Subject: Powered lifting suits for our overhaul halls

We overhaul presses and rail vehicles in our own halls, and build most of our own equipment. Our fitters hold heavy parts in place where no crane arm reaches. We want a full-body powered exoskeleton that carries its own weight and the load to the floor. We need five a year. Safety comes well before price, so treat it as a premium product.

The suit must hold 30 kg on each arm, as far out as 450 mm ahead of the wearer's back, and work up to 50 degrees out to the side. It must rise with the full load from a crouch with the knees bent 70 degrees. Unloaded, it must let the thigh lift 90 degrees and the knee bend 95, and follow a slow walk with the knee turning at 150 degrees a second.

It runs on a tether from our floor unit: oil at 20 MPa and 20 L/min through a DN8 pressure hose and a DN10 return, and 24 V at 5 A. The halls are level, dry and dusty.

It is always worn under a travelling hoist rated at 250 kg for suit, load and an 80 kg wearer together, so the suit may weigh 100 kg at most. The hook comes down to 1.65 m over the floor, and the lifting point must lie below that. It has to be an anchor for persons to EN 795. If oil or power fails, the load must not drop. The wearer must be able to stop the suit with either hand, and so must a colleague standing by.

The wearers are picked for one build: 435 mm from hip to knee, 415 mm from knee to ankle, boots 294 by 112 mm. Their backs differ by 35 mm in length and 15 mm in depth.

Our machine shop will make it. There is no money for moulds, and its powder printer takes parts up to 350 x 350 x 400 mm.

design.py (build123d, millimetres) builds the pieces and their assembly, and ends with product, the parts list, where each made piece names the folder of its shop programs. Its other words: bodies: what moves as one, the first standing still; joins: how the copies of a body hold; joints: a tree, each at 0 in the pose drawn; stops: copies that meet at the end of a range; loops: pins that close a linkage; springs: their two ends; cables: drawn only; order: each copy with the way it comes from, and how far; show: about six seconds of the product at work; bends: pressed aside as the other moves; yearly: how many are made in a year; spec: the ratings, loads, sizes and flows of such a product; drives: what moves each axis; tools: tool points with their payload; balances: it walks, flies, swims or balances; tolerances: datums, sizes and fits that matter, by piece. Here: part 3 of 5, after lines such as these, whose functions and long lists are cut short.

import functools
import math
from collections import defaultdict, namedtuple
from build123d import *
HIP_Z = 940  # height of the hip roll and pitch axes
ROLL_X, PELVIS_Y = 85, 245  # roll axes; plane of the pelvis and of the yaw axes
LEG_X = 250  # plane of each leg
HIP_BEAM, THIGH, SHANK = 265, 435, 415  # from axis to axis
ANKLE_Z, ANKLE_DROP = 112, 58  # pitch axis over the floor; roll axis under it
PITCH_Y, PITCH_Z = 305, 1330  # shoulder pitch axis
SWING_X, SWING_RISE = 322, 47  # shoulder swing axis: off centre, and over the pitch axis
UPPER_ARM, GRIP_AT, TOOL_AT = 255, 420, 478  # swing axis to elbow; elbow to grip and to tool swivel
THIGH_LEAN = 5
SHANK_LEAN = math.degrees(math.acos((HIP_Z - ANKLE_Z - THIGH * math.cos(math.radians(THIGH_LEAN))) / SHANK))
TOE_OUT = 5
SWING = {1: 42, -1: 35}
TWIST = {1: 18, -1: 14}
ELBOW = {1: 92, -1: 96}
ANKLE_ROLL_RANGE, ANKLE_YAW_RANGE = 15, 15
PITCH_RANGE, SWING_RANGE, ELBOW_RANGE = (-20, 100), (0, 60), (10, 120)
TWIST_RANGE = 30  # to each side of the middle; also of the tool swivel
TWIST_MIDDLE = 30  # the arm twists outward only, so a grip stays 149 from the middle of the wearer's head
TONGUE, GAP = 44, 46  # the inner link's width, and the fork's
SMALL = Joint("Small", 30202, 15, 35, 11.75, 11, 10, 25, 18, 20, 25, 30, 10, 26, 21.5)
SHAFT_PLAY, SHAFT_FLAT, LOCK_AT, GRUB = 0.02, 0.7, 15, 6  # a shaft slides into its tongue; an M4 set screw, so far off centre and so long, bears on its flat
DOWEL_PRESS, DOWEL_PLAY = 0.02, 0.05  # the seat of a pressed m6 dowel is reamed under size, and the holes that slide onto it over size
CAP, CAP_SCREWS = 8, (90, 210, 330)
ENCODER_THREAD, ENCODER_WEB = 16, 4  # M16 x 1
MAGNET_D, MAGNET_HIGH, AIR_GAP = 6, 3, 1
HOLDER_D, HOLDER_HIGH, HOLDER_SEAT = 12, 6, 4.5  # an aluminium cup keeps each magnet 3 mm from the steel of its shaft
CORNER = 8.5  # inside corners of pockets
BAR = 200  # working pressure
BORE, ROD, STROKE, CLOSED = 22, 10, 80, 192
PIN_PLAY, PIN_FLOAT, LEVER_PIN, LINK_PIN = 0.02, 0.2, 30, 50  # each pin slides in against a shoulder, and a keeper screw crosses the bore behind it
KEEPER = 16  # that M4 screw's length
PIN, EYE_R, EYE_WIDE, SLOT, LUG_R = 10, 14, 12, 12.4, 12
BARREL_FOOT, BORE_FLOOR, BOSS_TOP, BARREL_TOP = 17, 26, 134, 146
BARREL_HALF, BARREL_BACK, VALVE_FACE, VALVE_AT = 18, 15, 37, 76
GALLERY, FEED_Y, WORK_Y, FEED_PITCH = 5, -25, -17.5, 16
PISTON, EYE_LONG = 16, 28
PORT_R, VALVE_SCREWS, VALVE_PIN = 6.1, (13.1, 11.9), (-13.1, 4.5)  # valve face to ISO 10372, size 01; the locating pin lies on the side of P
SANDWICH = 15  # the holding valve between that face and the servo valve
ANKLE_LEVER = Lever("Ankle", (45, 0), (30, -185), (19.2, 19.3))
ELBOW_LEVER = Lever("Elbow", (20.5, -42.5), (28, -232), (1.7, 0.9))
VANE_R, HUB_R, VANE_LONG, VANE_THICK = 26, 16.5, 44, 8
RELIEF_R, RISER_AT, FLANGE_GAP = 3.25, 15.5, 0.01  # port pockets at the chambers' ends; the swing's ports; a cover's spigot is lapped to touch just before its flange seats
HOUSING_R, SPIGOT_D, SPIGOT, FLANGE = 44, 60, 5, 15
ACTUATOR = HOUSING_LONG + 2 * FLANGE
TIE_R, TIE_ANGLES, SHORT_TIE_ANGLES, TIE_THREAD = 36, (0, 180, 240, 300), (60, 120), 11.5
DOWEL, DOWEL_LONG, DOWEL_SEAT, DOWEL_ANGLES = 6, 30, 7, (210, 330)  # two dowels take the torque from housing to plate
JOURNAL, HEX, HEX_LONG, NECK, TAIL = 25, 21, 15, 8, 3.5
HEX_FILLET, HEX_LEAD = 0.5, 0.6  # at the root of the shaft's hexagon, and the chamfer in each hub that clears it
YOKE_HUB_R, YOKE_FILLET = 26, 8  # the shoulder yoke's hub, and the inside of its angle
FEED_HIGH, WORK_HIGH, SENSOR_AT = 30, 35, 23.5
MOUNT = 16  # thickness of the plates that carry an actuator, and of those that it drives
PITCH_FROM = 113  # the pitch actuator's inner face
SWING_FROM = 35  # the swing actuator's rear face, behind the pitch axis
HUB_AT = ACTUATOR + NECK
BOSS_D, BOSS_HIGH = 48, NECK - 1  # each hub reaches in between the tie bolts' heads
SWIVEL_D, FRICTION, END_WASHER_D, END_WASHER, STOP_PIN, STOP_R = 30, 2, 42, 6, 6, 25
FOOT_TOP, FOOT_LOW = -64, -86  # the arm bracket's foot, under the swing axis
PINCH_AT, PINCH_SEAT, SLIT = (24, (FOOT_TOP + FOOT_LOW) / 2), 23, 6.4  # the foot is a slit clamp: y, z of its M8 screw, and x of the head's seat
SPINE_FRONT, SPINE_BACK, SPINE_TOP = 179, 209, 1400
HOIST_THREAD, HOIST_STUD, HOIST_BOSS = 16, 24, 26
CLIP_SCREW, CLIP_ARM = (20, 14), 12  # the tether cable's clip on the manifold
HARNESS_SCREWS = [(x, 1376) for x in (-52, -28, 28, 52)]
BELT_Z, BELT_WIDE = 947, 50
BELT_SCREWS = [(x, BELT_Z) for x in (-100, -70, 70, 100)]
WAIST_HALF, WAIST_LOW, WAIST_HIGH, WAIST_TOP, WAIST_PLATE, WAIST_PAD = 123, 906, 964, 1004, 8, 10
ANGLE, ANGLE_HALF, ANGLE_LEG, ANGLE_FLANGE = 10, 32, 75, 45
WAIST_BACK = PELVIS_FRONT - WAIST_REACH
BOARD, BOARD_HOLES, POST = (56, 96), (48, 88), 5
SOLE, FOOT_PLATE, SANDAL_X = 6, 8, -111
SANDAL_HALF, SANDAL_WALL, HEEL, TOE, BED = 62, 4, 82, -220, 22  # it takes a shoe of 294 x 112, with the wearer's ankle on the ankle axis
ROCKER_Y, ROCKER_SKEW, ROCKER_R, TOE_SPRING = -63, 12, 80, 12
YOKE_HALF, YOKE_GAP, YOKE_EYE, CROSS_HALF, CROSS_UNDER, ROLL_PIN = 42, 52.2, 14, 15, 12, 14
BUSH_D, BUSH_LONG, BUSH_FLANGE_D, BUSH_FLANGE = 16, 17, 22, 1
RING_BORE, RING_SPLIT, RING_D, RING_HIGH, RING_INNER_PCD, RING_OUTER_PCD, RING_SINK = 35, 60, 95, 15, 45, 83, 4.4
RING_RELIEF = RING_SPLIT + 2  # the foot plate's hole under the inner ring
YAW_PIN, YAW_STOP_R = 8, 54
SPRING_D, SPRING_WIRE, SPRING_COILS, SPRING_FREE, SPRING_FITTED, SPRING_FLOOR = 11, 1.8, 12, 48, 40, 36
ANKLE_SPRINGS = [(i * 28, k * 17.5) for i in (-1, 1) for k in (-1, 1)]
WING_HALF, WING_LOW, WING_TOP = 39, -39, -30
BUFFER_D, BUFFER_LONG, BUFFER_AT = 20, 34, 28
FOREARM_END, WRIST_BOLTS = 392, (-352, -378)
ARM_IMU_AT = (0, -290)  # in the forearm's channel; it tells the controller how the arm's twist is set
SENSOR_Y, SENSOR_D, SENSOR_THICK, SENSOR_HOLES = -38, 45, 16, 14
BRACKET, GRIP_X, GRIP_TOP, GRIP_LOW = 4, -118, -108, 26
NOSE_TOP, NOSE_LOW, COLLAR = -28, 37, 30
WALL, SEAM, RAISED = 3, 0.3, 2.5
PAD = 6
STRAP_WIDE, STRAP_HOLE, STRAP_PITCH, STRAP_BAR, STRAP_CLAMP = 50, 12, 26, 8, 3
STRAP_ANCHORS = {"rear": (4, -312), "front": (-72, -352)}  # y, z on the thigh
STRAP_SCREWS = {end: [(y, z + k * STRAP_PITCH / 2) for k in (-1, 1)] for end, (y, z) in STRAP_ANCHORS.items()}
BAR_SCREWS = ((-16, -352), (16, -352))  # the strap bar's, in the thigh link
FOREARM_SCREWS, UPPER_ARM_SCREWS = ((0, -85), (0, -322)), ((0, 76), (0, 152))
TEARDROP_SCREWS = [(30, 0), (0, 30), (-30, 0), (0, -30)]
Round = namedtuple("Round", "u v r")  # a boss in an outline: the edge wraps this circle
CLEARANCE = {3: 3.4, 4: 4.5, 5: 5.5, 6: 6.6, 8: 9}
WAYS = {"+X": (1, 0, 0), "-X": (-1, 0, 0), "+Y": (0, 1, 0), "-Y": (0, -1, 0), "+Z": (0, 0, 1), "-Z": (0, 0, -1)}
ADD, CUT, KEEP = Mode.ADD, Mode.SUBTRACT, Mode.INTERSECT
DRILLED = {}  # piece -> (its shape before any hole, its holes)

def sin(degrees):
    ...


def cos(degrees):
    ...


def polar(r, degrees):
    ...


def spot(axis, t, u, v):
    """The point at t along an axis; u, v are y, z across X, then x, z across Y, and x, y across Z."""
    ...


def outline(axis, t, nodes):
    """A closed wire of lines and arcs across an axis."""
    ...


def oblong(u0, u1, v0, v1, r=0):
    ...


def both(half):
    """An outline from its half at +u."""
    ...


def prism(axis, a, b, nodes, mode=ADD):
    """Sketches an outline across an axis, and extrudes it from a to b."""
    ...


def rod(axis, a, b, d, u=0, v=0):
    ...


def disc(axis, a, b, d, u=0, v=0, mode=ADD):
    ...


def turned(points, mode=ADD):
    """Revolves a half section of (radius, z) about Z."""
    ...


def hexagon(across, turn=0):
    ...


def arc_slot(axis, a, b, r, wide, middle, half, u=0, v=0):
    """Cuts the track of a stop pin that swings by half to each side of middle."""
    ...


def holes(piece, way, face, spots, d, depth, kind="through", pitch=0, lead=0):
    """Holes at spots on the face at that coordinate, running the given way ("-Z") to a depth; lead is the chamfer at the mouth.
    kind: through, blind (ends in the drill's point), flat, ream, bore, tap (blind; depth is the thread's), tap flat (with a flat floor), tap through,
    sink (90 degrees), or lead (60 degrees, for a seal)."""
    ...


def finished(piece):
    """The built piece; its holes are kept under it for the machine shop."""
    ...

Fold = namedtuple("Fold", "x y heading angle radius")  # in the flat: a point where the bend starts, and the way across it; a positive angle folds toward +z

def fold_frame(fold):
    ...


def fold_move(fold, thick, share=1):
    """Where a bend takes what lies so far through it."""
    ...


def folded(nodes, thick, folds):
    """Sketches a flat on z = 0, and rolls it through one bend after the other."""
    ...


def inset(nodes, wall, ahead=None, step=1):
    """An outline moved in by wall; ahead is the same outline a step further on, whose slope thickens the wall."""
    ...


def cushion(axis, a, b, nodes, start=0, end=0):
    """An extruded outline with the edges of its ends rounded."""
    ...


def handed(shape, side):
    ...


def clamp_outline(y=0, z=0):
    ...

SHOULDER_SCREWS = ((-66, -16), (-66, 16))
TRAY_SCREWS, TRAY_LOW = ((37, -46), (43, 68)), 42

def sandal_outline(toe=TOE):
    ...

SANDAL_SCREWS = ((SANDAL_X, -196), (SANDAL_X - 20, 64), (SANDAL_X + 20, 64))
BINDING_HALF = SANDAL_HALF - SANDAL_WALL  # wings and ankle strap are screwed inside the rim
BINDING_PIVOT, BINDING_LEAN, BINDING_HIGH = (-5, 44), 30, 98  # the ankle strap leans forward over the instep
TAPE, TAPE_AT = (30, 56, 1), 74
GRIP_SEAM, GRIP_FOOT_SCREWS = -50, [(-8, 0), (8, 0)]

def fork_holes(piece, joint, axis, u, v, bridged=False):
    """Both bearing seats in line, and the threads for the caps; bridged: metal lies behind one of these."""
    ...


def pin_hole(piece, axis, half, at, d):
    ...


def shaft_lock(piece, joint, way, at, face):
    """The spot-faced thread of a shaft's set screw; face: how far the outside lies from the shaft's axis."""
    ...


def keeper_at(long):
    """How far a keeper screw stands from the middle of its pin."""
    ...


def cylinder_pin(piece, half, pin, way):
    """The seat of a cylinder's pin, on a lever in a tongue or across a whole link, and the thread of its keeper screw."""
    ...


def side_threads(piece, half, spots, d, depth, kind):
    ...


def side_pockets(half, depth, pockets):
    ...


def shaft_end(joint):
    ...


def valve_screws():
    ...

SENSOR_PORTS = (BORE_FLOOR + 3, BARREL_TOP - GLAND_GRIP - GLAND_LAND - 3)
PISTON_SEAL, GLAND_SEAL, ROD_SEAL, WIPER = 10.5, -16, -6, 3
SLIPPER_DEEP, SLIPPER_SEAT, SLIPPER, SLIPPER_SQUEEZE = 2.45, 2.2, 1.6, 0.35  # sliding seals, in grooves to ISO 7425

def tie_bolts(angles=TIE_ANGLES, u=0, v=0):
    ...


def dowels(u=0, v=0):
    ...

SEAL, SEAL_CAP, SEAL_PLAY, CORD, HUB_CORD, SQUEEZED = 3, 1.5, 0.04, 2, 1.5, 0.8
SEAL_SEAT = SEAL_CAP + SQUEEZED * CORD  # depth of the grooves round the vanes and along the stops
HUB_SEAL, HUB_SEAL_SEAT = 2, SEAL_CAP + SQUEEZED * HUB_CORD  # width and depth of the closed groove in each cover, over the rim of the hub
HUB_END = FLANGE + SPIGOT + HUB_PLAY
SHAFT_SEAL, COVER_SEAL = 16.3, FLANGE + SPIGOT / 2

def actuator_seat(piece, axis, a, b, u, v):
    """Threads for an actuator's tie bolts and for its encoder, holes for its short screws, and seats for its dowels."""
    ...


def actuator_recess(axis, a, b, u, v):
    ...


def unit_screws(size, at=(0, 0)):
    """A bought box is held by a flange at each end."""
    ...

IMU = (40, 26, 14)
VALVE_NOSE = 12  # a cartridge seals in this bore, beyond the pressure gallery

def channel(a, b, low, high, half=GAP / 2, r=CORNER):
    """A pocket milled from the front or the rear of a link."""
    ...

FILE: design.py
def make_ankle_cross():
    """Joins the ankle's pitch and roll axes; its heel is the ankle cylinder's lever, and its wings stand on the springs."""
    long, low = YOKE_GAP / 2 - BUSH_FLANGE - 0.1, -ANKLE_DROP - CROSS_UNDER
    with BuildPart() as cross:
        prism("X", -WING_HALF, WING_HALF, [Round(0, 0, 19), (-long, -27, 10), (-long, low), (long, low), (long, -22, CORNER), Round(*ANKLE_LEVER.pin, LUG_R)])
        side_pockets(WING_HALF, WING_HALF - TONGUE / 2, [oblong(-40, 70, WING_TOP, 30)])
        side_pockets(WING_HALF, WING_HALF - CROSS_HALF, [oblong(-40, 40, -80, WING_LOW)])
        prism("Z", -28, 30, oblong(-SLOT / 2, SLOT / 2, 23, 70, SLOT / 2), CUT)
        pin_hole(cross, "X", TONGUE / 2, (0, 0), SMALL.seat)
        shaft_lock(cross, SMALL, "+Y", (LOCK_AT, 0), 21)
        cylinder_pin(cross, TONGUE / 2, ANKLE_LEVER.pin, "-Z")
        pin_hole(cross, "Y", long, (0, -ANKLE_DROP), ROLL_PIN)
        side_threads(cross, CROSS_HALF, [(0, -ANKLE_DROP)], 4, CROSS_HALF - ROLL_PIN / 2 + 0.5, "tap through")  # the outer one is used
        holes(cross, "+Z", WING_LOW, ANKLE_SPRINGS, SPRING_D + 0.5, SPRING_FLOOR + SPRING_FITTED - ANKLE_Z - WING_LOW, "flat")
    return finished(cross)


YOKE_LOW = SOLE + FOOT_PLATE + RING_HIGH
YOKE_DECK = ANKLE_Z - ANKLE_DROP - CROSS_UNDER * cos(ANKLE_ROLL_RANGE) - CROSS_HALF * sin(ANKLE_ROLL_RANGE)  # where the cross's corners end the roll
YOKE_SEAT, YOKE_PILOT = YOKE_LOW + 5, 4  # where its screws bear; its spigot in the ring


def ring_screws(circle):
    return [polar(circle / 2, 22.5 + 45 * k) for k in range(8)]


def make_ankle_yoke():
    """Its origin lies on the floor; it is bolted to the yaw bearing's inner ring, and its tail has the track of the stop."""
    axis = ANKLE_Z - ANKLE_DROP
    with BuildPart() as yoke:
        prism("Y", -YOKE_HALF, YOKE_HALF, [(-YOKE_EYE, YOKE_SEAT), (YOKE_EYE, YOKE_SEAT), Round(0, axis, YOKE_EYE)])
        prism("Z", YOKE_DECK, 80, oblong(-30, 30, -YOKE_GAP / 2, YOKE_GAP / 2), CUT)
        prism("Z", YOKE_LOW + 1, YOKE_DECK, both([(18, -YOKE_HALF, 3), (WING_HALF, -26, 6), (WING_HALF, 25, 6), (23, 36, 10), (23, YAW_STOP_R + 9, 8)]))
        disc("Z", YOKE_LOW, YOKE_LOW + 1, RING_SPLIT - 2)
        disc("Z", YOKE_LOW - YOKE_PILOT, YOKE_LOW, RING_BORE - 0.1)
        arc_slot("Z", YOKE_LOW, YOKE_DECK, YAW_STOP_R, YAW_PIN + 0.4, 90, ANKLE_YAW_RANGE - math.degrees(0.2 / YAW_STOP_R))
        holes(yoke, "-Z", YOKE_DECK, ring_screws(RING_INNER_PCD), CLEARANCE[4], YOKE_DECK - YOKE_LOW)
        holes(yoke, "-Z", YOKE_DECK, ring_screws(RING_INNER_PCD), 7.5, YOKE_DECK - YOKE_SEAT, "flat")
        holes(yoke, "-Z", YOKE_DECK, ANKLE_SPRINGS, SPRING_D + 0.5, YOKE_DECK - SPRING_FLOOR, "flat")
        holes(yoke, "-Z", YOKE_DECK, [(k * BUFFER_AT, 0) for k in (-1, 1)], 6, YOKE_DECK - YOKE_LOW, "tap through")  # the inner one is used
        pin_hole(yoke, "Y", YOKE_HALF, (0, axis), BUSH_D)
    return finished(yoke)


def roll_pin_section():
    r = (ROLL_PIN - PIN_PLAY) / 2
    return [(0, -YOKE_HALF), (r - 0.6, -YOKE_HALF), (r, 1.5 - YOKE_HALF), (r, YOKE_HALF - 1.5), (r - 0.6, YOKE_HALF), (0, YOKE_HALF)]


def make_roll_pin():
    """A set screw on its flat locks it in the cross"""
    with BuildPart() as pin:
        turned(roll_pin_section())
        prism("X", ROLL_PIN / 2 - SHAFT_FLAT, ROLL_PIN, oblong(-10, 10, -3.5, 3.5), CUT)
    return finished(pin)


def rocker(side, radius=ROCKER_R):
    return Fold(0, ROCKER_Y, side * ROCKER_SKEW - 90, TOE_SPRING, radius)


def on_foot(side, x, y, z):
    """A place over the flat foot plate, as it lies once the toe is turned up."""
    ahead = (fold_frame(rocker(1)).inverse() * Pos(x, y)).position.X > 0
    return Pos(0, 0, SOLE) * fold_move(rocker(side), FOOT_PLATE, ahead) * Pos(side * x, y, z - SOLE)


def foot_outline(side):
    """The sandal's plan, with an outrigger under the ankle."""
    plan, edge = inset(sandal_outline(TOE - 3), -2), SANDAL_X + SANDAL_HALF + 2
    return [(side * x, y, r) for x, y, r in plan[:6] + [(edge, -124, 8), (52, -48, 8), (52, 76, 8), (edge, HEEL + 2, 60)]]


def make_foot_plate(side):
    threads = ring_screws(RING_OUTER_PCD) + [(side * x, y) for x, y in TRAY_SCREWS + SANDAL_SCREWS[1:]]
    with BuildPart() as plate:
        folded(foot_outline(side), FOOT_PLATE, [rocker(side)])
        disc("Z", 0, FOOT_PLATE, RING_RELIEF, mode=CUT)
        holes(plate, "-Z", FOOT_PLATE, threads, 4, FOOT_PLATE, "tap through")
        holes(plate, "-Z", FOOT_PLATE, [(0, YAW_STOP_R)], YAW_PIN - DOWEL_PRESS, FOOT_PLATE, "ream")
        add(fold_move(rocker(side), FOOT_PLATE) * rod("Z", 0, FOOT_PLATE, 4, side * SANDAL_SCREWS[0][0], SANDAL_SCREWS[0][1]), mode=CUT)  # the toe's thread
    return finished(plate)


def make_sole(side):
    with BuildPart() as sole:
        folded(foot_outline(side), SOLE, [rocker(side, ROCKER_R + FOOT_PLATE)])
    return sole.part


# ================================================================ arms

HUB_FACE = PITCH_FROM + HUB_AT - SWING_X  # the yoke's face on the pitch shaft
VANE_MIDDLE = {"pitch": sum(PITCH_RANGE) / 2, "swing": sum(SWING_RANGE) / 2}


def make_shoulder_yoke(side):
    """Sits on the pitch shaft and carries the swing actuator; its origin lies on the swing axis"""
    rear, inner, low, high = SWING_FROM + MOUNT, HUB_FACE + MOUNT, -SWING_RISE - YOKE_HUB_R, -SWING_RISE + YOKE_HUB_R
    with BuildPart() as yoke:
        prism("Y", SWING_FROM, rear, [Round(0, 0, HOUSING_R), (-80, 32, 10), (-88, high, CORNER), (HUB_FACE, high), (HUB_FACE, low), (-62, low, 8), (-50, -HOUSING_R, CORNER)])
        prism("X", HUB_FACE, inner, [Round(0, -SWING_RISE, YOKE_HUB_R), (rear, low), (rear, high)])
        prism("Z", low, high, [(HUB_FACE, 0), (inner, 0), (inner, SWING_FROM, YOKE_FILLET), (inner + YOKE_FILLET, SWING_FROM), (HUB_FACE, rear)])
        disc("X", HUB_FACE - BOSS_HIGH, HUB_FACE, BOSS_D, 0, -SWING_RISE)
        actuator_recess("Y", SWING_FROM, rear, 0, 0)
        actuator_seat(yoke, "Y", SWING_FROM, rear, 0, 0)
        holes(yoke, "-Y", rear, SHOULDER_SCREWS, 4, 9, "tap")
        holes(yoke, "+X", HUB_FACE - BOSS_HIGH, [(0, -SWING_RISE)], HEX, MOUNT + BOSS_HIGH)
        prism("X", HUB_FACE - BOSS_HIGH, HUB_FACE + MOUNT, [(u, v - SWING_RISE) for u, v in hexagon(HEX, VANE_MIDDLE["pitch"])], CUT)
        chamfer(yoke.faces().sort_by(Axis.X)[0].inner_wires()[0].edges(), HEX_LEAD)
    if side > 0:
        return finished(yoke)
    other, (blank, bores) = mirror(yoke.part, Plane.YZ), DRILLED.pop(yoke)
    DRILLED[other] = mirror(blank, Plane.YZ), [b._replace(at=(-b.at[0], *b.at[1:]), way=b.way.replace("+X", "-X")) for b in bores]
    return other

def make_arm_bracket():
    """Hangs on the swing shaft's end, and reaches back under the shoulder to clamp the upper arm's swivel."""
    face = SWING_FROM - HUB_AT
    with BuildPart() as bracket:
        prism("X", -38, 38, [(face - MOUNT, 38), (face, 38), (face, FOOT_TOP, CORNER), (36, FOOT_TOP), (36, FOOT_LOW), (face - MOUNT, FOOT_LOW, 4)])
        prism("Y", -80, 40, [Round(0, 0, 38), (32, -44, 20), (32, FOOT_LOW), (-32, FOOT_LOW), (-32, -44, 20)], KEEP)
        disc("Y", face, face + BOSS_HIGH, BOSS_D)
        arc_slot("Z", FOOT_LOW, FOOT_LOW + 7, STOP_R, STOP_PIN + 0.4, 270, TWIST_RANGE - math.degrees(0.2 / STOP_R))
        prism("Z", FOOT_LOW, FOOT_TOP, oblong(-SLIT / 2, SLIT / 2, 0, 40), CUT)
        holes(bracket, "-X", 32, [PINCH_AT], CLEARANCE[8], 32 - SLIT / 2)
        holes(bracket, "-X", 32, [PINCH_AT], 14, 32 - PINCH_SEAT, "flat")
        holes(bracket, "+X", -32, [PINCH_AT], 8, 32 - SLIT / 2, "tap through")
        holes(bracket, "+Z", FOOT_LOW, [(0, 0)], SWIVEL_D, FOOT_TOP - FOOT_LOW, "bore", lead=0.5)
        holes(bracket, "+Y", face - MOUNT, TEARDROP_SCREWS, 4, 9, "tap")
        holes(bracket, "+Y", face - MOUNT, [(0, 0)], HEX, MOUNT + BOSS_HIGH)
        prism("Y", face - MOUNT, face + BOSS_HIGH, hexagon(HEX, VANE_MIDDLE["swing"]), CUT)
        chamfer(bracket.faces().filter_by(Axis.Y).sort_by_distance((0, face + BOSS_HIGH, 0))[0].inner_wires()[0].edges(), HEX_LEAD)
    return finished(bracket)


ARM_TOP = UPPER_ARM + FOOT_LOW - FRICTION
TWIST_PINS = {s: polar(STOP_R, 270 - s * TWIST_MIDDLE) for s in (1, -1)}  # the stop pin's seat on the left and on the right arm


def make_upper_arm():
    """Its origin lies on the elbow axis; the elbow cylinder's rod is pinned in the lever below it."""
    spigot = UPPER_ARM + FOOT_TOP - 0.3
    with BuildPart() as arm:
        prism("X", -30, 30, [(-32, ARM_TOP), (-32, 150, 6), (-20, 124, 20), (-20, 30, 40), Round(0, 0, 17), Round(*ELBOW_LEVER.pin, LUG_R), (20, 6, 30), (20, 124, 20), (32, 150, 6), (32, ARM_TOP)])
        side_pockets(30, 30 - TONGUE / 2, [oblong(-40, 40, -60, 45)])
        side_pockets(30, 26, [oblong(-14, 14, 88, 140, CORNER)])
        disc("Z", ARM_TOP, spigot, SWIVEL_D - 0.06)
        prism("Z", -60, -6, oblong(-SLOT / 2, SLOT / 2, -40, 40), CUT)
        pin_hole(arm, "X", TONGUE / 2, (0, 0), SMALL.seat)
        shaft_lock(arm, SMALL, "-Y", (LOCK_AT, 0), 23)
        cylinder_pin(arm, TONGUE / 2, ELBOW_LEVER.pin, "+Z")
        side_threads(arm, 30, UPPER_ARM_SCREWS, 4, 9, "tap")
        holes(arm, "-Z", spigot, [(0, 0)], 8, 16, "tap")
        holes(arm, "-Z", ARM_TOP, list(TWIST_PINS.values()), STOP_PIN - DOWEL_PRESS, 9, "ream")
    return finished(arm)


def make_forearm_link():
    """A channel for the elbow cylinder."""
    half, (base_y, base_z) = GAP / 2 + SMALL.cheek, ELBOW_LEVER.base
    with BuildPart() as link:
        prism("X", -half, half, [Round(0, 0, SMALL.boss), (-25, -FOREARM_END, 3), (25, -FOREARM_END, 3), (25, base_z - 40, 20), (base_y + 14, base_z - 16, 10), (base_y + 14, base_z + 16, 10), (25, base_z + 40, 20)])
        side_pockets(half, 6, [oblong(-17, 17, -206, -100, CORNER), oblong(-17, 17, -308, -256, CORNER)])
        channel(50, -50, -45, 50)
        channel(50, -19, base_z + 14, 50)
        channel(50, 12, base_z - 30, base_z + 30, SLOT / 2, SLOT / 2)
        channel(50, -19, -420, base_z - 18)
        fork_holes(link, SMALL, "X", 0, 0)
        cylinder_pin(link, half, ELBOW_LEVER.base, "-Y")
        holes(link, "-X", half, [(3, z) for z in WRIST_BOLTS], CLEARANCE[6], 2 * half)
        side_threads(link, half, FOREARM_SCREWS, 4, SMALL.cheek, "tap through")
        holes(link, "+Y", -SMALL.boss, unit_screws(IMU, ARM_IMU_AT), 4, SMALL.boss - 19, "tap through")
    return finished(link)


def sensor_screws(turn=0):
    return [(SENSOR_Y + u, -GRIP_AT + v) for u, v in (polar(SENSOR_HOLES, turn + 120 * k) for k in range(3))]


def make_wrist_block():
    """Plugs into the forearm; it takes the grip's force sensor on either side, and the tool's swivel."""
    half, tail, nose = GAP / 2 - 0.05, WRIST_BOLTS[0] + 12, -TOOL_AT - 33
    with BuildPart() as wrist:
        prism("X", -half, half, [(-19, tail, 2), (25, tail, 2), (25, -FOREARM_END - 4, CORNER), (NOSE_LOW, -TOOL_AT + 40, 10), (NOSE_LOW, nose, 4), (NOSE_TOP, nose, 2), (NOSE_TOP, -GRIP_AT - 22),
                                 (SENSOR_Y - 21, -GRIP_AT - 22, 8), (SENSOR_Y - 21, -GRIP_AT + 22, 8), (-19, -GRIP_AT + 22)])
        side_pockets(half, 18, [oblong(-8, 20, -TOOL_AT + 26, -FOREARM_END - 8, CORNER)])
        arc_slot("Y", NOSE_TOP, NOSE_TOP + 7, STOP_R, STOP_PIN + 0.4, 270, TWIST_RANGE - math.degrees(0.2 / STOP_R), 0, -TOOL_AT)
        holes(wrist, "+Y", NOSE_TOP, [(0, -TOOL_AT)], SWIVEL_D, NOSE_LOW - NOSE_TOP, "bore", lead=0.5)
        holes(wrist, "-X", half, sensor_screws(), CLEARANCE[4], 2 * half)
        side_threads(wrist, half, [(3, z) for z in WRIST_BOLTS], 6, 12, "tap")
    return finished(wrist)


SWIVEL_BOLTS = [(k * 14, 0) for k in (-1, 1)]


def swivel_section():
    """The collar stands on z = 0, and the spigot hangs below it."""
    r, tip = SWIVEL_D / 2 - 0.03, NOSE_TOP - NOSE_LOW - FRICTION + 0.3
    return [(0, tip), (r - 0.8, tip), (r, tip + 0.8), (r, 0), (30.5, 0), (31, 0.5), (31, COLLAR - 8), (26, COLLAR - 7), (26, COLLAR), (0, COLLAR)]


def make_tool_swivel():
    with BuildPart() as swivel:
        turned(swivel_section())
        holes(swivel, "+Z", swivel_section()[0][1], [(0, 0)], 8, 16, "tap")
        holes(swivel, "-Z", COLLAR, SWIVEL_BOLTS, 8, 17, "tap")
        holes(swivel, "+Z", 0, [(0, -STOP_R)], STOP_PIN - DOWEL_PRESS, 9, "ream")
    return finished(swivel)


TOOL_HIGH, TOOL_HALF, JAW_X, BUMPER_X = 46, 24, 74, 0
JAW_THROAT, JAW_LIP, JAW_MOUTH = 14, 6, 11


def make_tool_block():
    """The load lies on it, or hangs in the hook that it forms with the jaw."""
    with BuildPart() as tool:
        prism("Y", -TOOL_HALF, TOOL_HALF, [(-26, 0, 2), (86, 0, 2), (86, TOOL_HIGH, 4), (-26, TOOL_HIGH, 4)])
        prism("Z", 0, TOOL_HIGH - 8, oblong(28, 60, -17, 17, CORNER), CUT)
        holes(tool, "-Z", TOOL_HIGH, SWIVEL_BOLTS, CLEARANCE[8], TOOL_HIGH)
        holes(tool, "-Z", TOOL_HIGH, SWIVEL_BOLTS, 14, 26, "flat")
        holes(tool, "+Z", 0, [(JAW_X, k * 12) for k in (-1, 1)], 6, 14, "tap")
        for way, k in (("-Y", 1), ("+Y", -1)):
            holes(tool, way, k * TOOL_HALF, [(BUMPER_X, 25)], 6, 10, "tap")
    return finished(tool)


def make_tool_jaw():
    """Its upturned lip keeps a ring or sling in the hook with the arm swung right out"""
    spots, lip = [(JAW_X, k * 12) for k in (-1, 1)], JAW_X - 10 - JAW_THROAT
    with BuildPart() as jaw:
        prism("Y", -22, 22, [(JAW_X - 10, 0), (JAW_X + 10, 0), (JAW_X + 10, -36, 6), (lip - JAW_LIP, -36, 8), (lip - JAW_LIP, -JAW_MOUTH, 2), (lip, -JAW_MOUTH, 2), (lip, -27, 6.5), (JAW_X - 10, -27, 6.5)])
        holes(jaw, "+Z", -36, spots, CLEARANCE[6], 36)
        holes(jaw, "+Z", -36, spots, 11, 8, "flat")
    return finished(jaw)


BRACKET_X, BRACKET_HALF, BRACKET_TIP = -GAP / 2 + 0.05 - SENSOR_THICK, 20, GRIP_X - 16


def make_grip_bracket():
    """A bent C between force sensor and grip, with its origin on the forearm's axis."""
    t, back = BRACKET, BRACKET_X
    with BuildPart() as bracket:
        prism("Z", -BRACKET_HALF, BRACKET_HALF, [(back, GRIP_TOP - t, 2 * t), (back, GRIP_LOW + t, 2 * t), (BRACKET_TIP, GRIP_LOW + t), (BRACKET_TIP, GRIP_LOW), (back - t, GRIP_LOW, t),
                                                 (back - t, GRIP_TOP, t), (BRACKET_TIP, GRIP_TOP), (BRACKET_TIP, GRIP_TOP - t)])
        add([rod("X", back - t, back, CLEARANCE[4], y, z + GRIP_AT) for y, z in sensor_screws(60)], mode=CUT)
        disc("Y", GRIP_TOP - t, GRIP_TOP, CLEARANCE[6], GRIP_X, 0, CUT)
        add([rod("Y", GRIP_LOW, GRIP_LOW + t, CLEARANCE[4], GRIP_X + x, z) for x, z in GRIP_FOOT_SCREWS], mode=CUT)
    return bracket.part


# ================================================================ webbing

WEBBING = 3
BELT_RIGHT = [(-176, 1006, 4), (-52, 977, 10), (-24, 922, 40), (-12, 810, 100), (4, 764, 3), (-44, 764, 3), (-70, 800, 40), (-85, 875, 60), (-123, 925, 60)]
BELT_LEFT = [(-16, 926, 3), (18, 916, 6), (40, 934, 10), (119, 930, 6), (124, 872, 3), (154, 872, 3), (160, 930, 30), (178, 996, 6), (150, 1010, 6), (42, 956, 20), (11, 972, 6)]
CROTCH_STRAP = [(40, 954, 2), (58, 954, 2), (60, 760, 500), (66, 532, 1), (62, 532, 1), (42, 760, 500)]
BELT_PAD = [(126, 984, 4), (176, 1002, 6), (160, 1026, 6), (126, 1006, 4)]
# The leg straps are straight lengths of webbing, clamped level to the strap bar; the folds are those in which they hang open. Each thigh has a long one,
# which passes round the leg and is drawn tight in the sliding-bar buckle of the short one. way: how it leaves its clamp
Strap = namedtuple("Strap", "side anchor way long folds buckle")
LEG_STRAPS = {"Leg strap left": Strap(1, "rear", "-Y", 460, [Fold(42, 0, 13, 110, 8), Fold(100, 0, 57, -135, 16), Fold(205, 0, 58, -95, 30)], False),
              "Strap flap": Strap(1, "front", "-Y", 200, [Fold(40, 0, -30, 125, 6), Fold(90, 0, 8, -135, 10), Fold(140, 0, 35, -30, 12)], True),
              "Leg strap right": Strap(-1, "front", "-Y", 390, [Fold(46, 0, -25, 130, 6), Fold(105, 0, 40, 65, 10), Fold(190, 0, -6, -80, 25)], False),
              "Strap tail": Strap(-1, "rear", "+Y", 330, [Fold(44, 0, 33, 171, 9), Fold(170, 0, 5, 12, 60)], True)}


def make_webbing(nodes):
    with BuildPart() as strap:
        prism("Y", 0, WEBBING, nodes)
    return strap.part


def strap_outline(strap):
    return oblong(0, strap.long, -STRAP_WIDE / 2, STRAP_WIDE / 2)


def strap_holes():
    return [(STRAP_HOLE, k * STRAP_PITCH / 2) for k in (-1, 1)]


def make_leg_strap(name):
    strap = LEG_STRAPS[name]
    with BuildPart() as webbing:
        folded(strap_outline(strap), WEBBING, strap.folds)
        add([rod("Z", 0, WEBBING, CLEARANCE[4], *at) for at in strap_holes()], mode=CUT)
    return webbing.part


def make_strap_bar():
    """Leads the pull of both straps into the thigh link"""
    (rear_y, rear_z), (front_y, front_z) = STRAP_ANCHORS.values()
    with BuildPart() as bar:
        prism("X", -STRAP_BAR / 2, STRAP_BAR / 2, [(front_y - 9, front_z - 23, 5), (-30, front_z - 23, 10), (-16, -367, 10), (28, -367, 5), (28, -338, 10), (rear_y + 10, rear_z + 23, 5),
                                                   (rear_y - 10, rear_z + 23, 5), (-24, front_z + 23, 10), (front_y - 9, front_z + 23, 5)])
        add([rod("X", -STRAP_BAR, STRAP_BAR, CLEARANCE[6], *at) for at in BAR_SCREWS], mode=CUT)
        holes(bar, "-X", STRAP_BAR / 2, STRAP_SCREWS["rear"] + STRAP_SCREWS["front"], 4, STRAP_BAR, "tap through")
    return finished(bar)


def make_strap_clamp():
    """Squeezes a strap's tab over its whole width"""
    with BuildPart() as clamp:
        prism("Z", 0, STRAP_CLAMP, clamp_outline())
        add([rod("Z", 0, STRAP_CLAMP, CLEARANCE[4], 0, k * STRAP_PITCH / 2) for k in (-1, 1)], mode=CUT)
    return clamp.part


def make_tape():
    wide, long, thick = TAPE
    with BuildPart() as tape:
        prism("Z", 0, thick, oblong(-wide / 2, wide / 2, -long / 2, long / 2, 2))
    return tape.part


def make_loop_tab():
    """A short piece of webbing, folded round a buckle's frame, which swings in it."""
    half = STRAP_WIDE / 2 - 1
    with BuildPart() as tab:
        prism("X", -half, half, oblong(-4, -1, 0, 24))
        disc("X", -half, half, 7.8)
        disc("X", -half, half, 4.1, mode=CUT)
    return tab.part


def make_belt_back():
    """An end of the waist belt, which passes behind the waist plate and is screwed to it; its origin lies at the belt's height"""
    front, rear, edge = HARNESS_FRONT + HARNESS_PAD + WEBBING, WAIST_BACK, WAIST_HALF + 3
    run = lambda w: [(edge + w, front), (edge + w, rear + w, 3 + w), (ANGLE_HALF + 22, rear + w)]
    with BuildPart() as belt:
        prism("Z", -BELT_WIDE / 2, BELT_WIDE / 2, run(WEBBING) + run(0)[::-1])
        for x, _ in BELT_SCREWS[2:]:  # threaded grommets
            disc("Y", rear, rear + 8, 18, x)
            disc("Y", rear, rear + 8, 6, x, 0, CUT)
    return belt.part


def make_back_pad():
    with BuildPart() as pad:
        add(cushion("Y", SPINE_FRONT - 33, SPINE_FRONT - 3, oblong(-55, 55, 1060, 1345, 24), start=10))
        for k in (-1, 1):  # it hangs from the shoulder straps by two tabs
            prism("Y", SPINE_FRONT - 3 - WEBBING, SPINE_FRONT - 3, oblong(k * 18, k * 46, 1330, 1366))
    return pad.part


def make_belt_pad():
    with BuildPart() as pad:
        prism("Y", -PAD / 2, PAD / 2, BELT_PAD)
    return pad.part


def make_waist_pad():
    with BuildPart() as pad:
        prism("Y", 0, WAIST_PAD, oblong(-WAIST_HALF, WAIST_HALF, WAIST_LOW, WAIST_HIGH, 14))
        add([rod("Y", 0, WAIST_PAD, 12, *at) for at in BELT_SCREWS], mode=CUT)
    return pad.part


# ================================================================ bought pieces

HEADS = {"ISO4762": {3: (5.5, 3), 4: (7, 4), 6: (10, 6), 8: (13, 8)}, "ISO7380": {3: (5.7, 1.65), 4: (7.6, 2.2), 6: (10.5, 3.3)}, "TAPPING": {2.9: (5.5, 2.4)}}


def make_screw(norm, d, long):
    top = 0
    with BuildPart() as screw:
        if norm == "ISO4026":
            disc("Z", -long, 0, d)
        elif norm == "ISO10642":
            turned([(0, 0), (1.12 * d, 0), (d / 2, -0.62 * d), (d / 2, -long), (0, -long)])
        else:
            head, top = HEADS[norm][d]
            crown = [(head / 2, 0.9 * top), (0.45 * head, top)] if norm == "ISO4762" else [(head / 2, 0.15 * top), (0.4 * head, 0.6 * top), (0.24 * head, top)]
            turned([(0, -long), (d / 2, -long), (d / 2, 0), (head / 2, 0), *crown, (0, top)])
        prism("Z", top, top - 0.4 * d, hexagon(0.5 * d), CUT)
    return screw.part


def make_ring(bore, outer, wide):
    """A bearing's ring, a bush, a washer, or a pin if it has no bore."""
    with BuildPart() as ring:
        disc("Z", 0, wide, outer)
        if bore:
            disc("Z", 0, wide, bore, mode=CUT)
    return ring.part


def make_flanged(bore, outer, long, flange_d, flange):
    """A bush or a sleeve nut; its flange stands on z = 0."""
    with BuildPart() as bush:
        turned([(bore / 2, flange - long), (outer / 2, flange - long), (outer / 2, 0), (flange_d / 2, 0), (flange_d / 2, flange), (bore / 2, flange)])
    return bush.part


def make_pin(d, long):
    """Its origin lies in its middle."""
    with BuildPart() as pin:
        disc("Z", -long / 2, long / 2, d - PIN_PLAY)
        chamfer(pin.edges().filter_by(GeomType.CIRCLE), 0.6)
    return pin.part


def make_cone(joint):
    """A tapered roller bearing's inner ring with its rollers; its back is z = 0."""
    return make_ring(joint.bore, joint.rib, joint.cone)


def make_cup(joint):
    with BuildPart() as cup:
        disc("Z", joint.wide - joint.cup, joint.wide, joint.outer)
        disc("Z", 0, joint.wide, joint.rib + 0.1, mode=CUT)
    return cup.part


def make_yaw_ring(inner):
    with BuildPart() as ring:
        if inner:
            add(make_ring(RING_BORE, RING_SPLIT, RING_HIGH))
            add([rod("Z", 0, RING_HIGH, 4, *at) for at in ring_screws(RING_INNER_PCD)], mode=CUT)
        else:
            add(make_ring(RING_SPLIT + 0.1, RING_D, RING_HIGH))
            for d, floor in ((CLEARANCE[4], 0), (8, RING_HIGH - RING_SINK)):
                add([rod("Z", floor, RING_HIGH, d, *at) for at in ring_screws(RING_OUTER_PCD)], mode=CUT)
    return ring.part


def make_insert(d):
    with BuildPart() as insert:
        disc("Z", -8, 0, d + 1)
        disc("Z", -8, 0, d, mode=CUT)
    return insert.part


def make_cartridge(reach, open_at=0):
    """A solenoid valve as it stands while the suit runs: open from its nose to its side at that depth, or shut."""
    with BuildPart() as valve:
        add(make_stud_unit(16, 12, 20, 6, [(30, 40)]))
        disc("Z", -reach, -12, VALVE_NOSE - 0.04)
        if open_at:
            disc("Z", -reach, 3 - open_at, 7, mode=CUT)
            disc("X", -8, 8, 6, 0, -open_at, CUT)
    return valve.part


CLIP_RISE = 5.7


def make_cable_clip():
    """Its origin lies under the screw; the cable runs along y."""
    with BuildPart() as clip:
        prism("Z", 0, WALL, oblong(-6, CLIP_ARM - 2, -5, 5, 1))
        disc("Y", -5, 5, 2 * CLIP_RISE - 0.2, CLIP_ARM, CLIP_RISE)
        disc("Y", -5, 5, 8.2, CLIP_ARM, CLIP_RISE, CUT)
        disc("Z", 0, WALL, CLEARANCE[4], mode=CUT)
    return clip.part


def make_o_ring(bore, cord=2):
    with BuildPart() as ring:
        Torus((bore + cord) / 2, cord / 2)
    return ring.part


def make_stud_unit(thread, long, across, hex_high, body=(), passage=0):
    with BuildPart() as unit:
        disc("Z", -long, 0, thread)
        if hex_high:
            prism("Z", 0, hex_high, hexagon(across))
        for d, high in body:
            disc("Z", hex_high, hex_high + high, d)
            hex_high += high
        if passage:
            disc("Z", -long, hex_high, passage, mode=CUT)
    return unit.part


FITTING, LONG_FITTING, SWIVEL_FITTING, ELBOW_RISE, VALVE_BODY, VALVE_HIGH = 28, 62, 96, 16, 14, 34
HOSE_BORE, FERRULE, HOSE_NUT = 4, 10.5, 10


def make_hose_fitting():
    """The threaded nut turns on the hose's nipple, so the hose stays still while it is tightened."""
    return make_stud_unit(8, 7, HOSE_NUT, 8, [(6, 3), (FERRULE, FITTING - 11)], HOSE_BORE)


BENT_RISE, BENT_R, BENT_ANGLE = 22, 12, 45
BENT_TIP = Pos(0, BENT_R, BENT_RISE) * Rot(-BENT_ANGLE, 0, 0) * Pos(0, -BENT_R, 0)  # where the ferrule starts


def make_bent_fitting():
    """A hose end whose tube is bent toward +y."""
    with BuildPart() as fitting:
        add(make_stud_unit(8, 7, HOSE_NUT, 8, [(6, BENT_RISE - 8)], HOSE_BORE))
        revolve(fitting.faces().sort_by(Axis.Z)[-1], Axis((0, BENT_R, BENT_RISE), (-1, 0, 0)), BENT_ANGLE)
        add(make_ring(HOSE_BORE, FERRULE, FITTING - 11).moved(BENT_TIP))
    return fitting.part


def make_elbow_fitting(long=FITTING):
    """A banjo, which stays still while its hollow bolt is tightened with a hexagon key. Its hose leaves along +x."""
    top = ELBOW_RISE + 11
    with BuildPart() as fitting:
        add(make_stud_unit(8, 7, 0, 0, [(12, ELBOW_RISE - 5), (13, 10), (12, 6)]))
        prism("Z", top, top - 4, hexagon(5), CUT)
        disc("X", 0, 9, 8, 0, ELBOW_RISE)
        disc("X", 9, long, FERRULE, 0, ELBOW_RISE)
        if long > FITTING:  # swivel and its nuts
            disc("X", 12, 34, 14, 0, ELBOW_RISE)
            for x in (38, 54):
                prism("X", x, x + 12, [(u, ELBOW_RISE + v) for u, v in hexagon(13)])
        disc("Z", -7, ELBOW_RISE + 3, HOSE_BORE + 0.5, mode=CUT)
        disc("X", 0, long, HOSE_BORE, 0, ELBOW_RISE, CUT)
    return fitting.part


def make_servo_valve():
    """Pressure lies at -x and return at +x; its face is z = 0, and its hand override is on top."""
    with BuildPart() as valve:
        prism("Z", 0, VALVE_BODY, oblong(-18, 18, -17, 17, 2))
        add(cushion("Z", VALVE_BODY, VALVE_HIGH - 1, oblong(-13.5, 13.5, -13.5, 13.5, 13.5), end=3))  # torque motor
        prism("Z", VALVE_BODY, VALVE_HIGH, oblong(-9, 9, -12, 12, 4))
        disc("Z", VALVE_HIGH, VALVE_HIGH + 1, 6)
        disc("Z", -2, 0, 2, *VALVE_PIN)
        add([rod("Z", 0, VALVE_BODY, 4.3, u, v) for u, v in valve_screws()], mode=CUT)
    return valve.part


def make_holding_valve():
    """A sandwich plate. Supply pressure holds its two poppets open; without it they seat in A and B. Each work port has a relief to the return"""
    with BuildPart() as valve:
        prism("Z", 0, SANDWICH, oblong(-20, 20, -17, 17, 1))
        for k in (-1, 1):  # the cartridges' heads
            prism("X", -24, 24, [(u + k * 6, v + SANDWICH / 2) for u, v in hexagon(9)])
        disc("Z", -2, 0, 2, *VALVE_PIN)
        disc("Z", SANDWICH - 2.5, SANDWICH, 2.5, *VALVE_PIN, CUT)
        add([rod("Z", 0, SANDWICH, 4.3, u, v) for u, v in valve_screws()], mode=CUT)
    return valve.part


def make_unit(size):
    """A boxed electronic unit, with a flange at each end."""
    wide, high, deep = size
    with BuildPart() as unit:
        prism("Z", 0, 3, oblong(-wide / 2, wide / 2, -high / 2, high / 2, 3))
        prism("Z", 3, deep, oblong(11 - wide / 2, wide / 2 - 11, -high / 2, high / 2, 2))
        add([rod("Z", 0, 3, CLEARANCE[4], u, v) for u, v in unit_screws(size)], mode=CUT)
    return unit.part


def make_radio():
    with BuildPart() as radio:
        add(cushion("X", -10, 10, oblong(-52, 52, -28, 28, 8), 3, 3))
        prism("X", 8.5, 10, oblong(-42, 42, -19, 19, 6), CUT)  # its face lies inside a bumper rim
    return radio.part


def make_force_sensor():
    with BuildPart() as sensor:
        turned([(0, 0), (SENSOR_D / 2, 0), (SENSOR_D / 2, 6), (21, 6), (21, 10), (SENSOR_D / 2, 10), (SENSOR_D / 2, SENSOR_THICK), (0, SENSOR_THICK)])
        add([rod("Z", 0, 7, 4, *polar(SENSOR_HOLES, 120 * k)) for k in range(3)], mode=CUT)
        add([rod("Z", SENSOR_THICK - 7, SENSOR_THICK, 4, *polar(SENSOR_HOLES, 60 + 120 * k)) for k in range(3)], mode=CUT)
    return sensor.part


def make_eye_bolt():
    with BuildPart() as bolt:
        add(make_stud_unit(HOIST_THREAD, HOIST_STUD, 0, 0, [(35, 14)]))
        add(Solid.make_torus(24, 6, Plane.XZ.shift_origin((0, 0, 34))))
    return bolt.part


def make_post():
    with BuildPart() as post:
        add(make_stud_unit(3, 6, 5.5, POST))
        disc("Z", 0.5, POST, 3, mode=CUT)
    return post.part


def make_insole():
    with BuildPart() as insole:
        prism("Z", 0, 2, oblong(-30, 30, -34, 34, 24))
    return insole.part


HARNESS_FRONT, HARNESS_PAD = 80, 12


def make_harness_strap(side):
    """A padded shoulder strap with its pocket, as it hangs from the back plate."""
    y, t, plate = HARNESS_FRONT, HARNESS_PAD, SPINE_FRONT - 3
    with BuildPart() as strap:
        prism("Y", 60, plate, [(14, 1408, 2), (64, 1408, 2), (66, 1366, 20), (80, 1336, 30), (80, 1070, 60), (170, 1004, 10), (132, 940, 10), (50, 974, 30), (2, 1060, 40), (2, 1344, 20), (14, 1366, 10)])
        prism("X", 0, 180, [(plate, 1366), (plate, 1408, 6), (132, 1402, 40), (y, 1346, 30), (y, 930), (y + t, 930), (y + t, 1342, 18), (136, 1390, 28), (plate - 8, 1394, 3), (plate - 8, 1366)], KEEP)
        add(cushion("Y", y - 13, y + 1, oblong(8, 76, 1226, 1284, 14), start=6))
        prism("Y", y - 4, y, oblong(14, 66, 1160, 1218, 3))
        prism("Y", y - 3, y, oblong(16, 64, 1298, 1326, 2))
        add([rod("Y", plate - 8, plate, 6, x, z) for x, z in HARNESS_SCREWS[2:]], mode=CUT)  # threaded grommets
    return handed(strap.part, side)


def make_wire_loop(wide, high, bow):
    """A D-ring, or a slide if its bow is tight, in 4 mm wire; it lies in the plane y = 0 and hangs from z = 0."""
    path = outline("Y", 0, [(-wide / 2, 0, 4), (wide / 2, 0, 4), (wide / 2, -high, bow), (-wide / 2, -high, bow)])
    with BuildPart() as loop:
        sweep(Face(Wire.make_circle(2, Plane(path.position_at(0), z_dir=path.tangent_at(0)))), path)
    return loop.part


def make_strap_loop():
    """A buckle whose knurled bar slides up and jams the webbing under load."""
    with BuildPart() as buckle:
        add(make_wire_loop(STRAP_WIDE + 6, 22, 4))
        disc("X", -STRAP_WIDE / 2 - 3, STRAP_WIDE / 2 + 3, 3, 0, -12)
    return buckle.part


def make_buckle():
    with BuildPart() as buckle:
        prism("Y", -5, 0, [(-24, 0, 4), (24, 0, 4), (22, -100, 4), (-22, -100, 4)])
        prism("Y", -5, 0, oblong(-18, 18, -28, -20, 3), CUT)
        prism("Y", -4, -1, oblong(-15, 15, -140, -100, 2))
    return buckle.part


RATCHET = 8
TONGUE_HANG = {1: (-20, 12), -1: (-20, 26)}


def make_strap_tongue():
    """The loose end of a binding's toothed strap; it runs along x from its root."""
    with BuildPart() as tongue:
        prism("Z", 0, 2, oblong(0, 112, -7, 7, 4))
        prism("Z", 1, 2, oblong(24, 106, -4, 4, 1), CUT)
    return tongue.part


def make_ankle_strap():
    """A ratchet strap over the instep, with its origin between its pivots."""
    arch = lambda w: both([(BINDING_HALF - w, -8 - w), (BINDING_HALF - w, BINDING_HIGH - w, 42 - w)])
    with BuildPart() as strap:
        prism("Y", -13, 13, arch(0))
        prism("Y", -13, 13, arch(3), CUT)
        prism("Y", -10, 10, oblong(-16, 16, BINDING_HIGH - 3, BINDING_HIGH + RATCHET, 3))
        for k in (-1, 1):  # a threaded boss in each end
            disc("X", k * (BINDING_HALF - 5), k * (BINDING_HALF - 1), 10)
            disc("X", k * (BINDING_HALF - 5), k * BINDING_HALF, 4, mode=CUT)
    return strap.part


# ================================================================ where the links stand

def link_places(s):
    """The place of each link of one side: s is 1 on the left and -1 on the right."""
    at = {"torso": Location()}
    at["roll arm"] = Pos(s * ROLL_X, PELVIS_Y, HIP_Z)
    at["hip"] = Pos(s * LEG_X, PELVIS_Y - HIP_BEAM, HIP_Z)
    at["thigh"] = at["hip"] * Rot(THIGH_LEAN, 0, 0)
    at["shank"] = at["thigh"] * Pos(0, 0, -THIGH) * Rot(SHANK_LEAN - THIGH_LEAN, 0, 0)
    at["ankle cross"] = at["shank"] * Pos(0, 0, -SHANK) * Rot(-SHANK_LEAN, 0, 0)
    at["ankle yoke"] = at["ankle cross"] * Pos(0, 0, -ANKLE_Z)
    at["foot"] = at["ankle yoke"] * Rot(0, 0, s * TOE_OUT)
    at["shoulder"] = Pos(s * SWING_X, PITCH_Y, PITCH_Z + SWING_RISE)
    at["arm bracket"] = at["shoulder"] * Rot(0, -s * SWING[s], 0)
    at["upper arm"] = at["arm bracket"] * Pos(0, 0, -UPPER_ARM) * Rot(0, 0, s * TWIST[s])
    at["forearm"] = at["upper arm"] * Rot(-ELBOW[s], 0, 0)
    at["tool"] = at["forearm"] * Pos(0, 0, -TOOL_AT)
    return at


# ================================================================ putting it together

PLACES, BODIES = defaultdict(list), defaultdict(list)
JOINS, JOINTS, STOPS, LOOPS, DRIVES, BENDS, SPRINGS, TOOLS, CABLES, FLOWS = ([] for _ in range(10))
ORDER = [[]]  # the steps of the assembly, and of each group that is being built aside
SIDES = {1: "left", -1: "right"}
LINKS = {s: link_places(s) for s in SIDES}
TORSO = Location()


def point(place, *at):
    return [round(v, 4) for v in (place * Pos(*at)).position]


def direction(place, way):
    return [round(v, 6) for v in (place * Pos(*WAYS.get(way, way))).position - place.position]


def frame(parent, origin, z, y=None):
    """A place on a link, with its z and y along the link's named axes."""
    up = Vector(WAYS[y or ("+Y" if "Z" in z else "+Z")])
    return parent * Location(Plane(origin, x_dir=up.cross(Vector(WAYS[z])), z_dir=WAYS[z]))


def toward(s, axis):
    return ("+" if s > 0 else "-") + axis


def copy_of(piece, place, body):
    PLACES[piece].append(place)
    BODIES[body].append(f"{piece}-{len(PLACES[piece])}")
    return BODIES[body][-1]


def step(copies, place, way="+Z", travel=40):
    """way: where the copies come from, or a list of moves from their place outward."""
    route = {"path": [direction(place, move) for move in way]} if isinstance(way, list) else {"from": direction(place, way), "travel": travel}
    ORDER[-1].append({"put": copies, **route} if ORDER[-1] else {"put": copies})


def put(piece, place, body, way="+Z", travel=40, seen_from=None, **joins):
    """One copy, which comes to its place from that way; joins name what it is pressed into, glued or sewn to."""
    name = copy_of(piece, place, body)
    step([name], seen_from or place, way, travel)
    JOINS.extend([name, other, how] for how, other in joins.items())
    return name


def put_all(piece, places, body, travel=40):
    """Screws and fittings that go in side by side, each down its own z."""
    step([copy_of(piece, place, body) for place in places], places[0], "+Z", travel)


def on_face(parent, way, face, spots):
    return [frame(parent, spot(way[1], face, u, v), way) for u, v in spots]


def begin_group():
    ORDER.append([])


def end_group(name, place, way, travel=40):
    steps = ORDER.pop()
    ORDER[-1].append({"group": name, "steps": steps})
    step(["@" + name], place, way, travel)


def hinge(name, on, moves, place, way, span, pose=0, **more):
    JOINTS.append({"name": name, "type": "hinge", "on": on, "moves": moves, "at": point(place, 0, 0, 0), "axis": direction(place, way), "range": [round(end - pose, 2) for end in span], **more})


def stopped(*between):
    """The last joint ends, both ways, where these two meet."""
    STOPS.extend({"joint": JOINTS[-1]["name"], "at": end, "between": list(between)} for end in JOINTS[-1]["range"])


def bearing(size, place, way, outer_body, seat, inner_body, shaft):
    rings = [copy_of(f"Bearing {size} outer ring", place, outer_body), copy_of(f"Bearing {size} inner ring", place, inner_body)]
    step(rings, place, way, 30)
    JOINS.extend([[rings[0], seat, "press"], [rings[1], shaft, "press"]])


def magnet(shaft_tip, body, shaft):
    holder = put("Magnet holder", shaft_tip * Pos(0, 0, -HOLDER_SEAT), body, glue=shaft)
    put("Encoder magnet", shaft_tip * Pos(0, 0, HOLDER_HIGH - HOLDER_SEAT - MAGNET_HIGH), body, glue=holder)


def fork_joint(joint, at, fork_body, fork, tongue_body, tongue, lock, encoder=True):
    """Shaft, bearings and caps of one axis; the encoder sits on the side of +z. lock: on the axis, with its z toward the set screw."""
    shaft = put(f"{joint.name} shaft", Location(Plane(at.position, x_dir=direction(lock, "+Z"), z_dir=direction(at, "+Z"))), tongue_body, travel=80)
    put(f"{joint.name} shim", at * Pos(0, 0, -GAP / 2), tongue_body, "-Z")
    put("Set screw", lock * Pos(0, 0, joint.seat / 2 - SHAFT_FLAT + GRUB), tongue_body, travel=20)
    sides = (at, at * Rot(0, 180, 0))
    for side in sides:  # while both ends of the shaft are still free for the anvil
        bearing(joint.size, side * Pos(0, 0, GAP / 2), "+Z", fork_body, fork, tongue_body, shaft)
    if encoder:
        magnet(at * Pos(0, 0, shaft_end(joint)), tongue_body, shaft)
    for side, reads in zip(sides, (encoder, False)):
        face = side * Pos(0, 0, GAP / 2 + joint.cheek)
        put(f"{joint.name} {'encoder' if reads else 'bearing'} cap", face, fork_body, travel=20)
        put_all("Button screw M4x16", on_face(face, "+Z", CAP, [polar(joint.screws, a) for a in CAP_SCREWS]), fork_body, 20)
        if reads:
            put("Encoder", face * Pos(0, 0, CAP), fork_body, travel=20)


def kept_pin(place, axis, at, d, long, way, body):
    """A pin, and the screw behind it, which comes from that way and is tightened on the far wall of the bore."""
    put(f"Pin {d}x{long}", frame(place, spot(axis, 0, *at), "+" + axis), body, travel=80)
    tip = frame(place, spot(axis, keeper_at(long), *at), way) * Pos(0, 0, -math.sqrt(d * d - 4 * 4) / 2)
    put(f"Keeper screw M4x{KEEPER}", tip * Pos(0, 0, KEEPER), body, travel=22)


def servo_valve(face, body):
    put("Holding valve", face, body)
    put("Servo valve", face * Pos(0, 0, SANDWICH), body)
    put_all("Cap screw M4x35", on_face(face, "+Z", SANDWICH + VALVE_BODY, valve_screws()), body)


def flow(place, inlet, outlet, bore):
    return {"of": "oil", "bar": BAR, "in": point(place, *inlet), "out": point(place, *outlet), "bore": bore}


PUSH, PULL = (round(BAR / 10 * math.pi / 4 * d2) for d2 in (BORE ** 2, BORE ** 2 - ROD ** 2))
RAMS = {}  # axis -> its cylinder's pin on the link that turns, and on the link that stands


def strokes(turns):
    travel = {}
    for name, angle in turns.items():
        joint, (moving, standing) = next(j for j in JOINTS if j["name"] == name), RAMS[name]
        moved = Vector(Vertex(moving).rotate(Axis(joint["at"], joint["axis"]), angle))
        travel[f"{name} rod"] = round((moved - standing).length - (moving - standing).length, 2)
    return travel

def cylinder(name, lever, base, tip, valve_side, feeds_on, speed):
    """Builds a cylinder and pins it between two links, each given as (place, body, pin length, side of the keeper screw). feeds_on: oil runs on through it; speed: of the axis, in degrees a second."""
    foot, eye = Vector(point(base[0], 0, *lever.base)), Vector(point(tip[0], 0, *lever.pin))
    along, out = (eye - foot).normalized(), Vector(direction(base[0], valve_side))
    across = along.cross(out).normalized()
    at, drawn = Location(Plane(foot, x_dir=across, z_dir=along)), (eye - foot).length - CLOSED
    case, ram = f"{name} barrel", f"{name} rod"
    mouth, piston_at, eye_at = at * Pos(0, 0, BARREL_TOP), at * Pos(0, 0, BORE_FLOOR + drawn), at * Pos(0, 0, CLOSED + drawn)
    begin_group()
    barrel = put("Barrel", at, case)
    put("Eye bearing", frame(at, (-4.5, 0, 0), "+X"), case, press=barrel)
    begin_group()
    put("Rod", piston_at * Pos(0, 0, PISTON), ram)
    piston = put(f"{lever.name} piston", piston_at, ram, "-Z")
    put("Piston seal", piston_at * Pos(0, 0, PISTON_SEAL - SLIPPER / 2), ram, "-Z", 50)
    end_group(f"{name} ram", at, "+Z", 130)
    begin_group()
    gland = put("Gland", mouth, case)
    put("O-ring 18x2", mouth * Pos(0, 0, GLAND_SEAL), case, "-Z")
    put("Rod seal", mouth * Pos(0, 0, ROD_SEAL - SLIPPER / 2), case)
    put("Wiper", mouth * Pos(0, 0, WIPER - SLIPPER / 2), case)
    end_group(f"{name} gland", at, "+Z", 140)
    rod_eye = put("Rod eye", eye_at, ram)
    put("Eye bearing", frame(eye_at, (-4.5, 0, 0), "+X"), ram, press=rod_eye)
    feeds = [(k * FEED_PITCH / 2, FEED_Y) for k in (-1, 1)]
    for way, face in (("+Z", BOSS_TOP), ("-Z", BARREL_FOOT)):
        put_all("Gallery plug", on_face(at, way, face, [(0, WORK_Y)]), case, 20)
        put_all("Hose fitting" if feeds_on or way == ("+Z" if lever is ELBOW_LEVER else "-Z") else "Port plug", on_face(at, way, face, feeds), case, 20)
    end_group(f"{name} cylinder", at, "-Y", 80)
    for (place, body, long, way), pin in ((base, lever.base), (tip, lever.pin)):
        kept_pin(place, "X", pin, PIN, long, way, body)
    if feeds_on:
        FLOWS.append(flow(at, (FEED_PITCH / 2, FEED_Y, BOSS_TOP - 10), (FEED_PITCH / 2, FEED_Y, BARREL_FOOT + 10), GALLERY))
    JOINTS.append({"name": case, "type": "hinge", "on": base[1], "moves": case, "at": list(foot), "axis": list(across), "range": [-8, 8]})
    JOINTS.append({"name": ram, "type": "slide", "on": case, "moves": ram, "at": list(eye), "axis": list(along), "range": [round(lever.noses[0] - drawn, 2), round(STROKE - lever.noses[1] - drawn, 2)]})
    STOPS.extend({"joint": ram, "at": end, "between": [piston, other]} for end, other in zip(JOINTS[-1]["range"], (barrel, gland)))
    LOOPS.append({"between": [ram, tip[1]], "at": list(eye), "axis": list(across)})
    DRIVES.append({"joint": ram, "by": [barrel, piston], "rated": PULL, "peak": PUSH, "speed": round(math.radians(speed) * math.hypot(*lever.pin))})
    RAMS[name] = (foot, eye) if any(j["name"] == name and j["moves"] == base[1] for j in JOINTS) else (eye, foot)
    return at, case


def cylinder_valve(at, case):
    put_all("Pressure sensor", on_face(at, "-Y", -VALVE_FACE, [(0, z) for z in SENSOR_PORTS]), case, 40)
    servo_valve(frame(at, (0, -VALVE_FACE, VALVE_AT), "-Y"), case)


VANE_TORQUE = round(BAR / 10 * VANE_LONG * (VANE_R ** 2 - HUB_R ** 2) / 1000)  # of both vanes: 355 N m, against 227 for the rated load at full reach


def vane_actuator(name, piece, at, plate, case, rotor, turn, ports):
    """Builds an actuator and bolts it to its plate. piece: its housing. turn: of the vanes from the middle of their chambers. ports: the fittings on +x and on -x."""
    spun = at * Rot(0, 0, turn)
    for place in on_face(at, "+Z", 0.5 - DOWEL_SEAT, dowels()):
        put("Dowel", place, case, press=plate)
    begin_group()
    housing = put(piece, at, case)
    if piece == "Swing housing":
        put_all("Gallery plug", on_face(at, "+Y", HOUSING_R - 0.5, [(k * RISER_AT, ACTUATOR / 2) for k in (-1, 1)]), case, 20)
    for k in (-1, 1):
        put("Stop cord", at * Pos(0, k * (HUB_R + (SEAL_CAP + SEAL_SEAT) / 2), FLANGE + SPIGOT), case, travel=70)
        put("Stop seal", frame(at, (0, k * HUB_R, ACTUATOR / 2), toward(k, "Y")), case, "-Z", 10)
    begin_group()
    shaft = put("Vane shaft", spun, rotor)
    for k in (-1, 1):
        for part in ("Vane cord", "Vane seal"):
            put(part, spun * Pos(0, 0, ACTUATOR / 2) * Rot(0, 0, 90 - 90 * k), rotor, "+X")
    put("O-ring 21x2", spun * Pos(0, 0, SHAFT_SEAL), rotor, "-Z")
    put("O-ring 21x2", spun * Pos(0, 0, ACTUATOR - SHAFT_SEAL), rotor, travel=60)
    magnet(spun * Pos(0, 0, -TAIL) * Rot(0, 180, 0), rotor, shaft)
    end_group(f"{name} rotor", at, "+Z", 90)
    for k, end in enumerate((at, at * Pos(0, 0, ACTUATOR) * Rot(0, 180, 0))):
        begin_group()
        cover = put("Vane cover", end, case)
        put("O-ring 56x2", end * Pos(0, 0, COVER_SEAL), case)
        put("O-ring 29.5x1.5", end * Pos(0, 0, FLANGE + SPIGOT - (SEAL_CAP + HUB_SEAL_SEAT) / 2), case)
        put("Hub seal", end * Pos(0, 0, HUB_END - SEAL_CAP), case)
        end_group(f"{name} cover {k + 1}", end, "-Z", 60)
        bearing(6005, end, "-Z", case, cover, rotor, shaft)
    for k, (fitting, aim) in zip((1, -1), ports):
        put_all("Gallery plug", on_face(at, toward(k, "X"), k * HOUSING_R, [(WORK_HIGH, ACTUATOR / 2)]), case, 20)
        put_all(fitting, [frame(at, (k * HOUSING_R, FEED_HIGH, (ACTUATOR + i * FEED_PITCH) / 2), toward(k, "X"), aim) for i in (-1, 1)], case, 20)
    put_all("Pressure sensor", on_face(at, "+Y", HOUSING_R, [(k * SENSOR_AT, ACTUATOR / 2) for k in (-1, 1)]), case, 20)
    servo_valve(frame(at, (0, HOUSING_R, ACTUATOR / 2), "+Y", "+X"), case)
    end_group(f"{name} actuator", at, "+Z", 40)
    put_all("Cap screw M6x100", on_face(at, "+Z", ACTUATOR, tie_bolts()), case, 110)
    put_all("Cap screw M6x25", on_face(at, "+Z", ACTUATOR, tie_bolts(SHORT_TIE_ANGLES)), case)
    put_all("Cap screw M6x40", on_face(at, "-Z", -MOUNT, tie_bolts(SHORT_TIE_ANGLES)), case, 45)
    put("Encoder", at * Pos(0, 0, -(MOUNT + ENCODER_WEB) / 2) * Rot(0, 180, 0), case, travel=20)
    DRIVES.append({"joint": name, "by": [housing, shaft], "rated": round(0.85 * VANE_TORQUE), "peak": VANE_TORQUE, "speed": 60})
    return shaft, housing


def end_washer(face, body):
    washer = put("End washer", face, body, travel=20)
    put("Sunk screw M8x20", face * Pos(0, 0, END_WASHER), body, travel=25)
    return washer
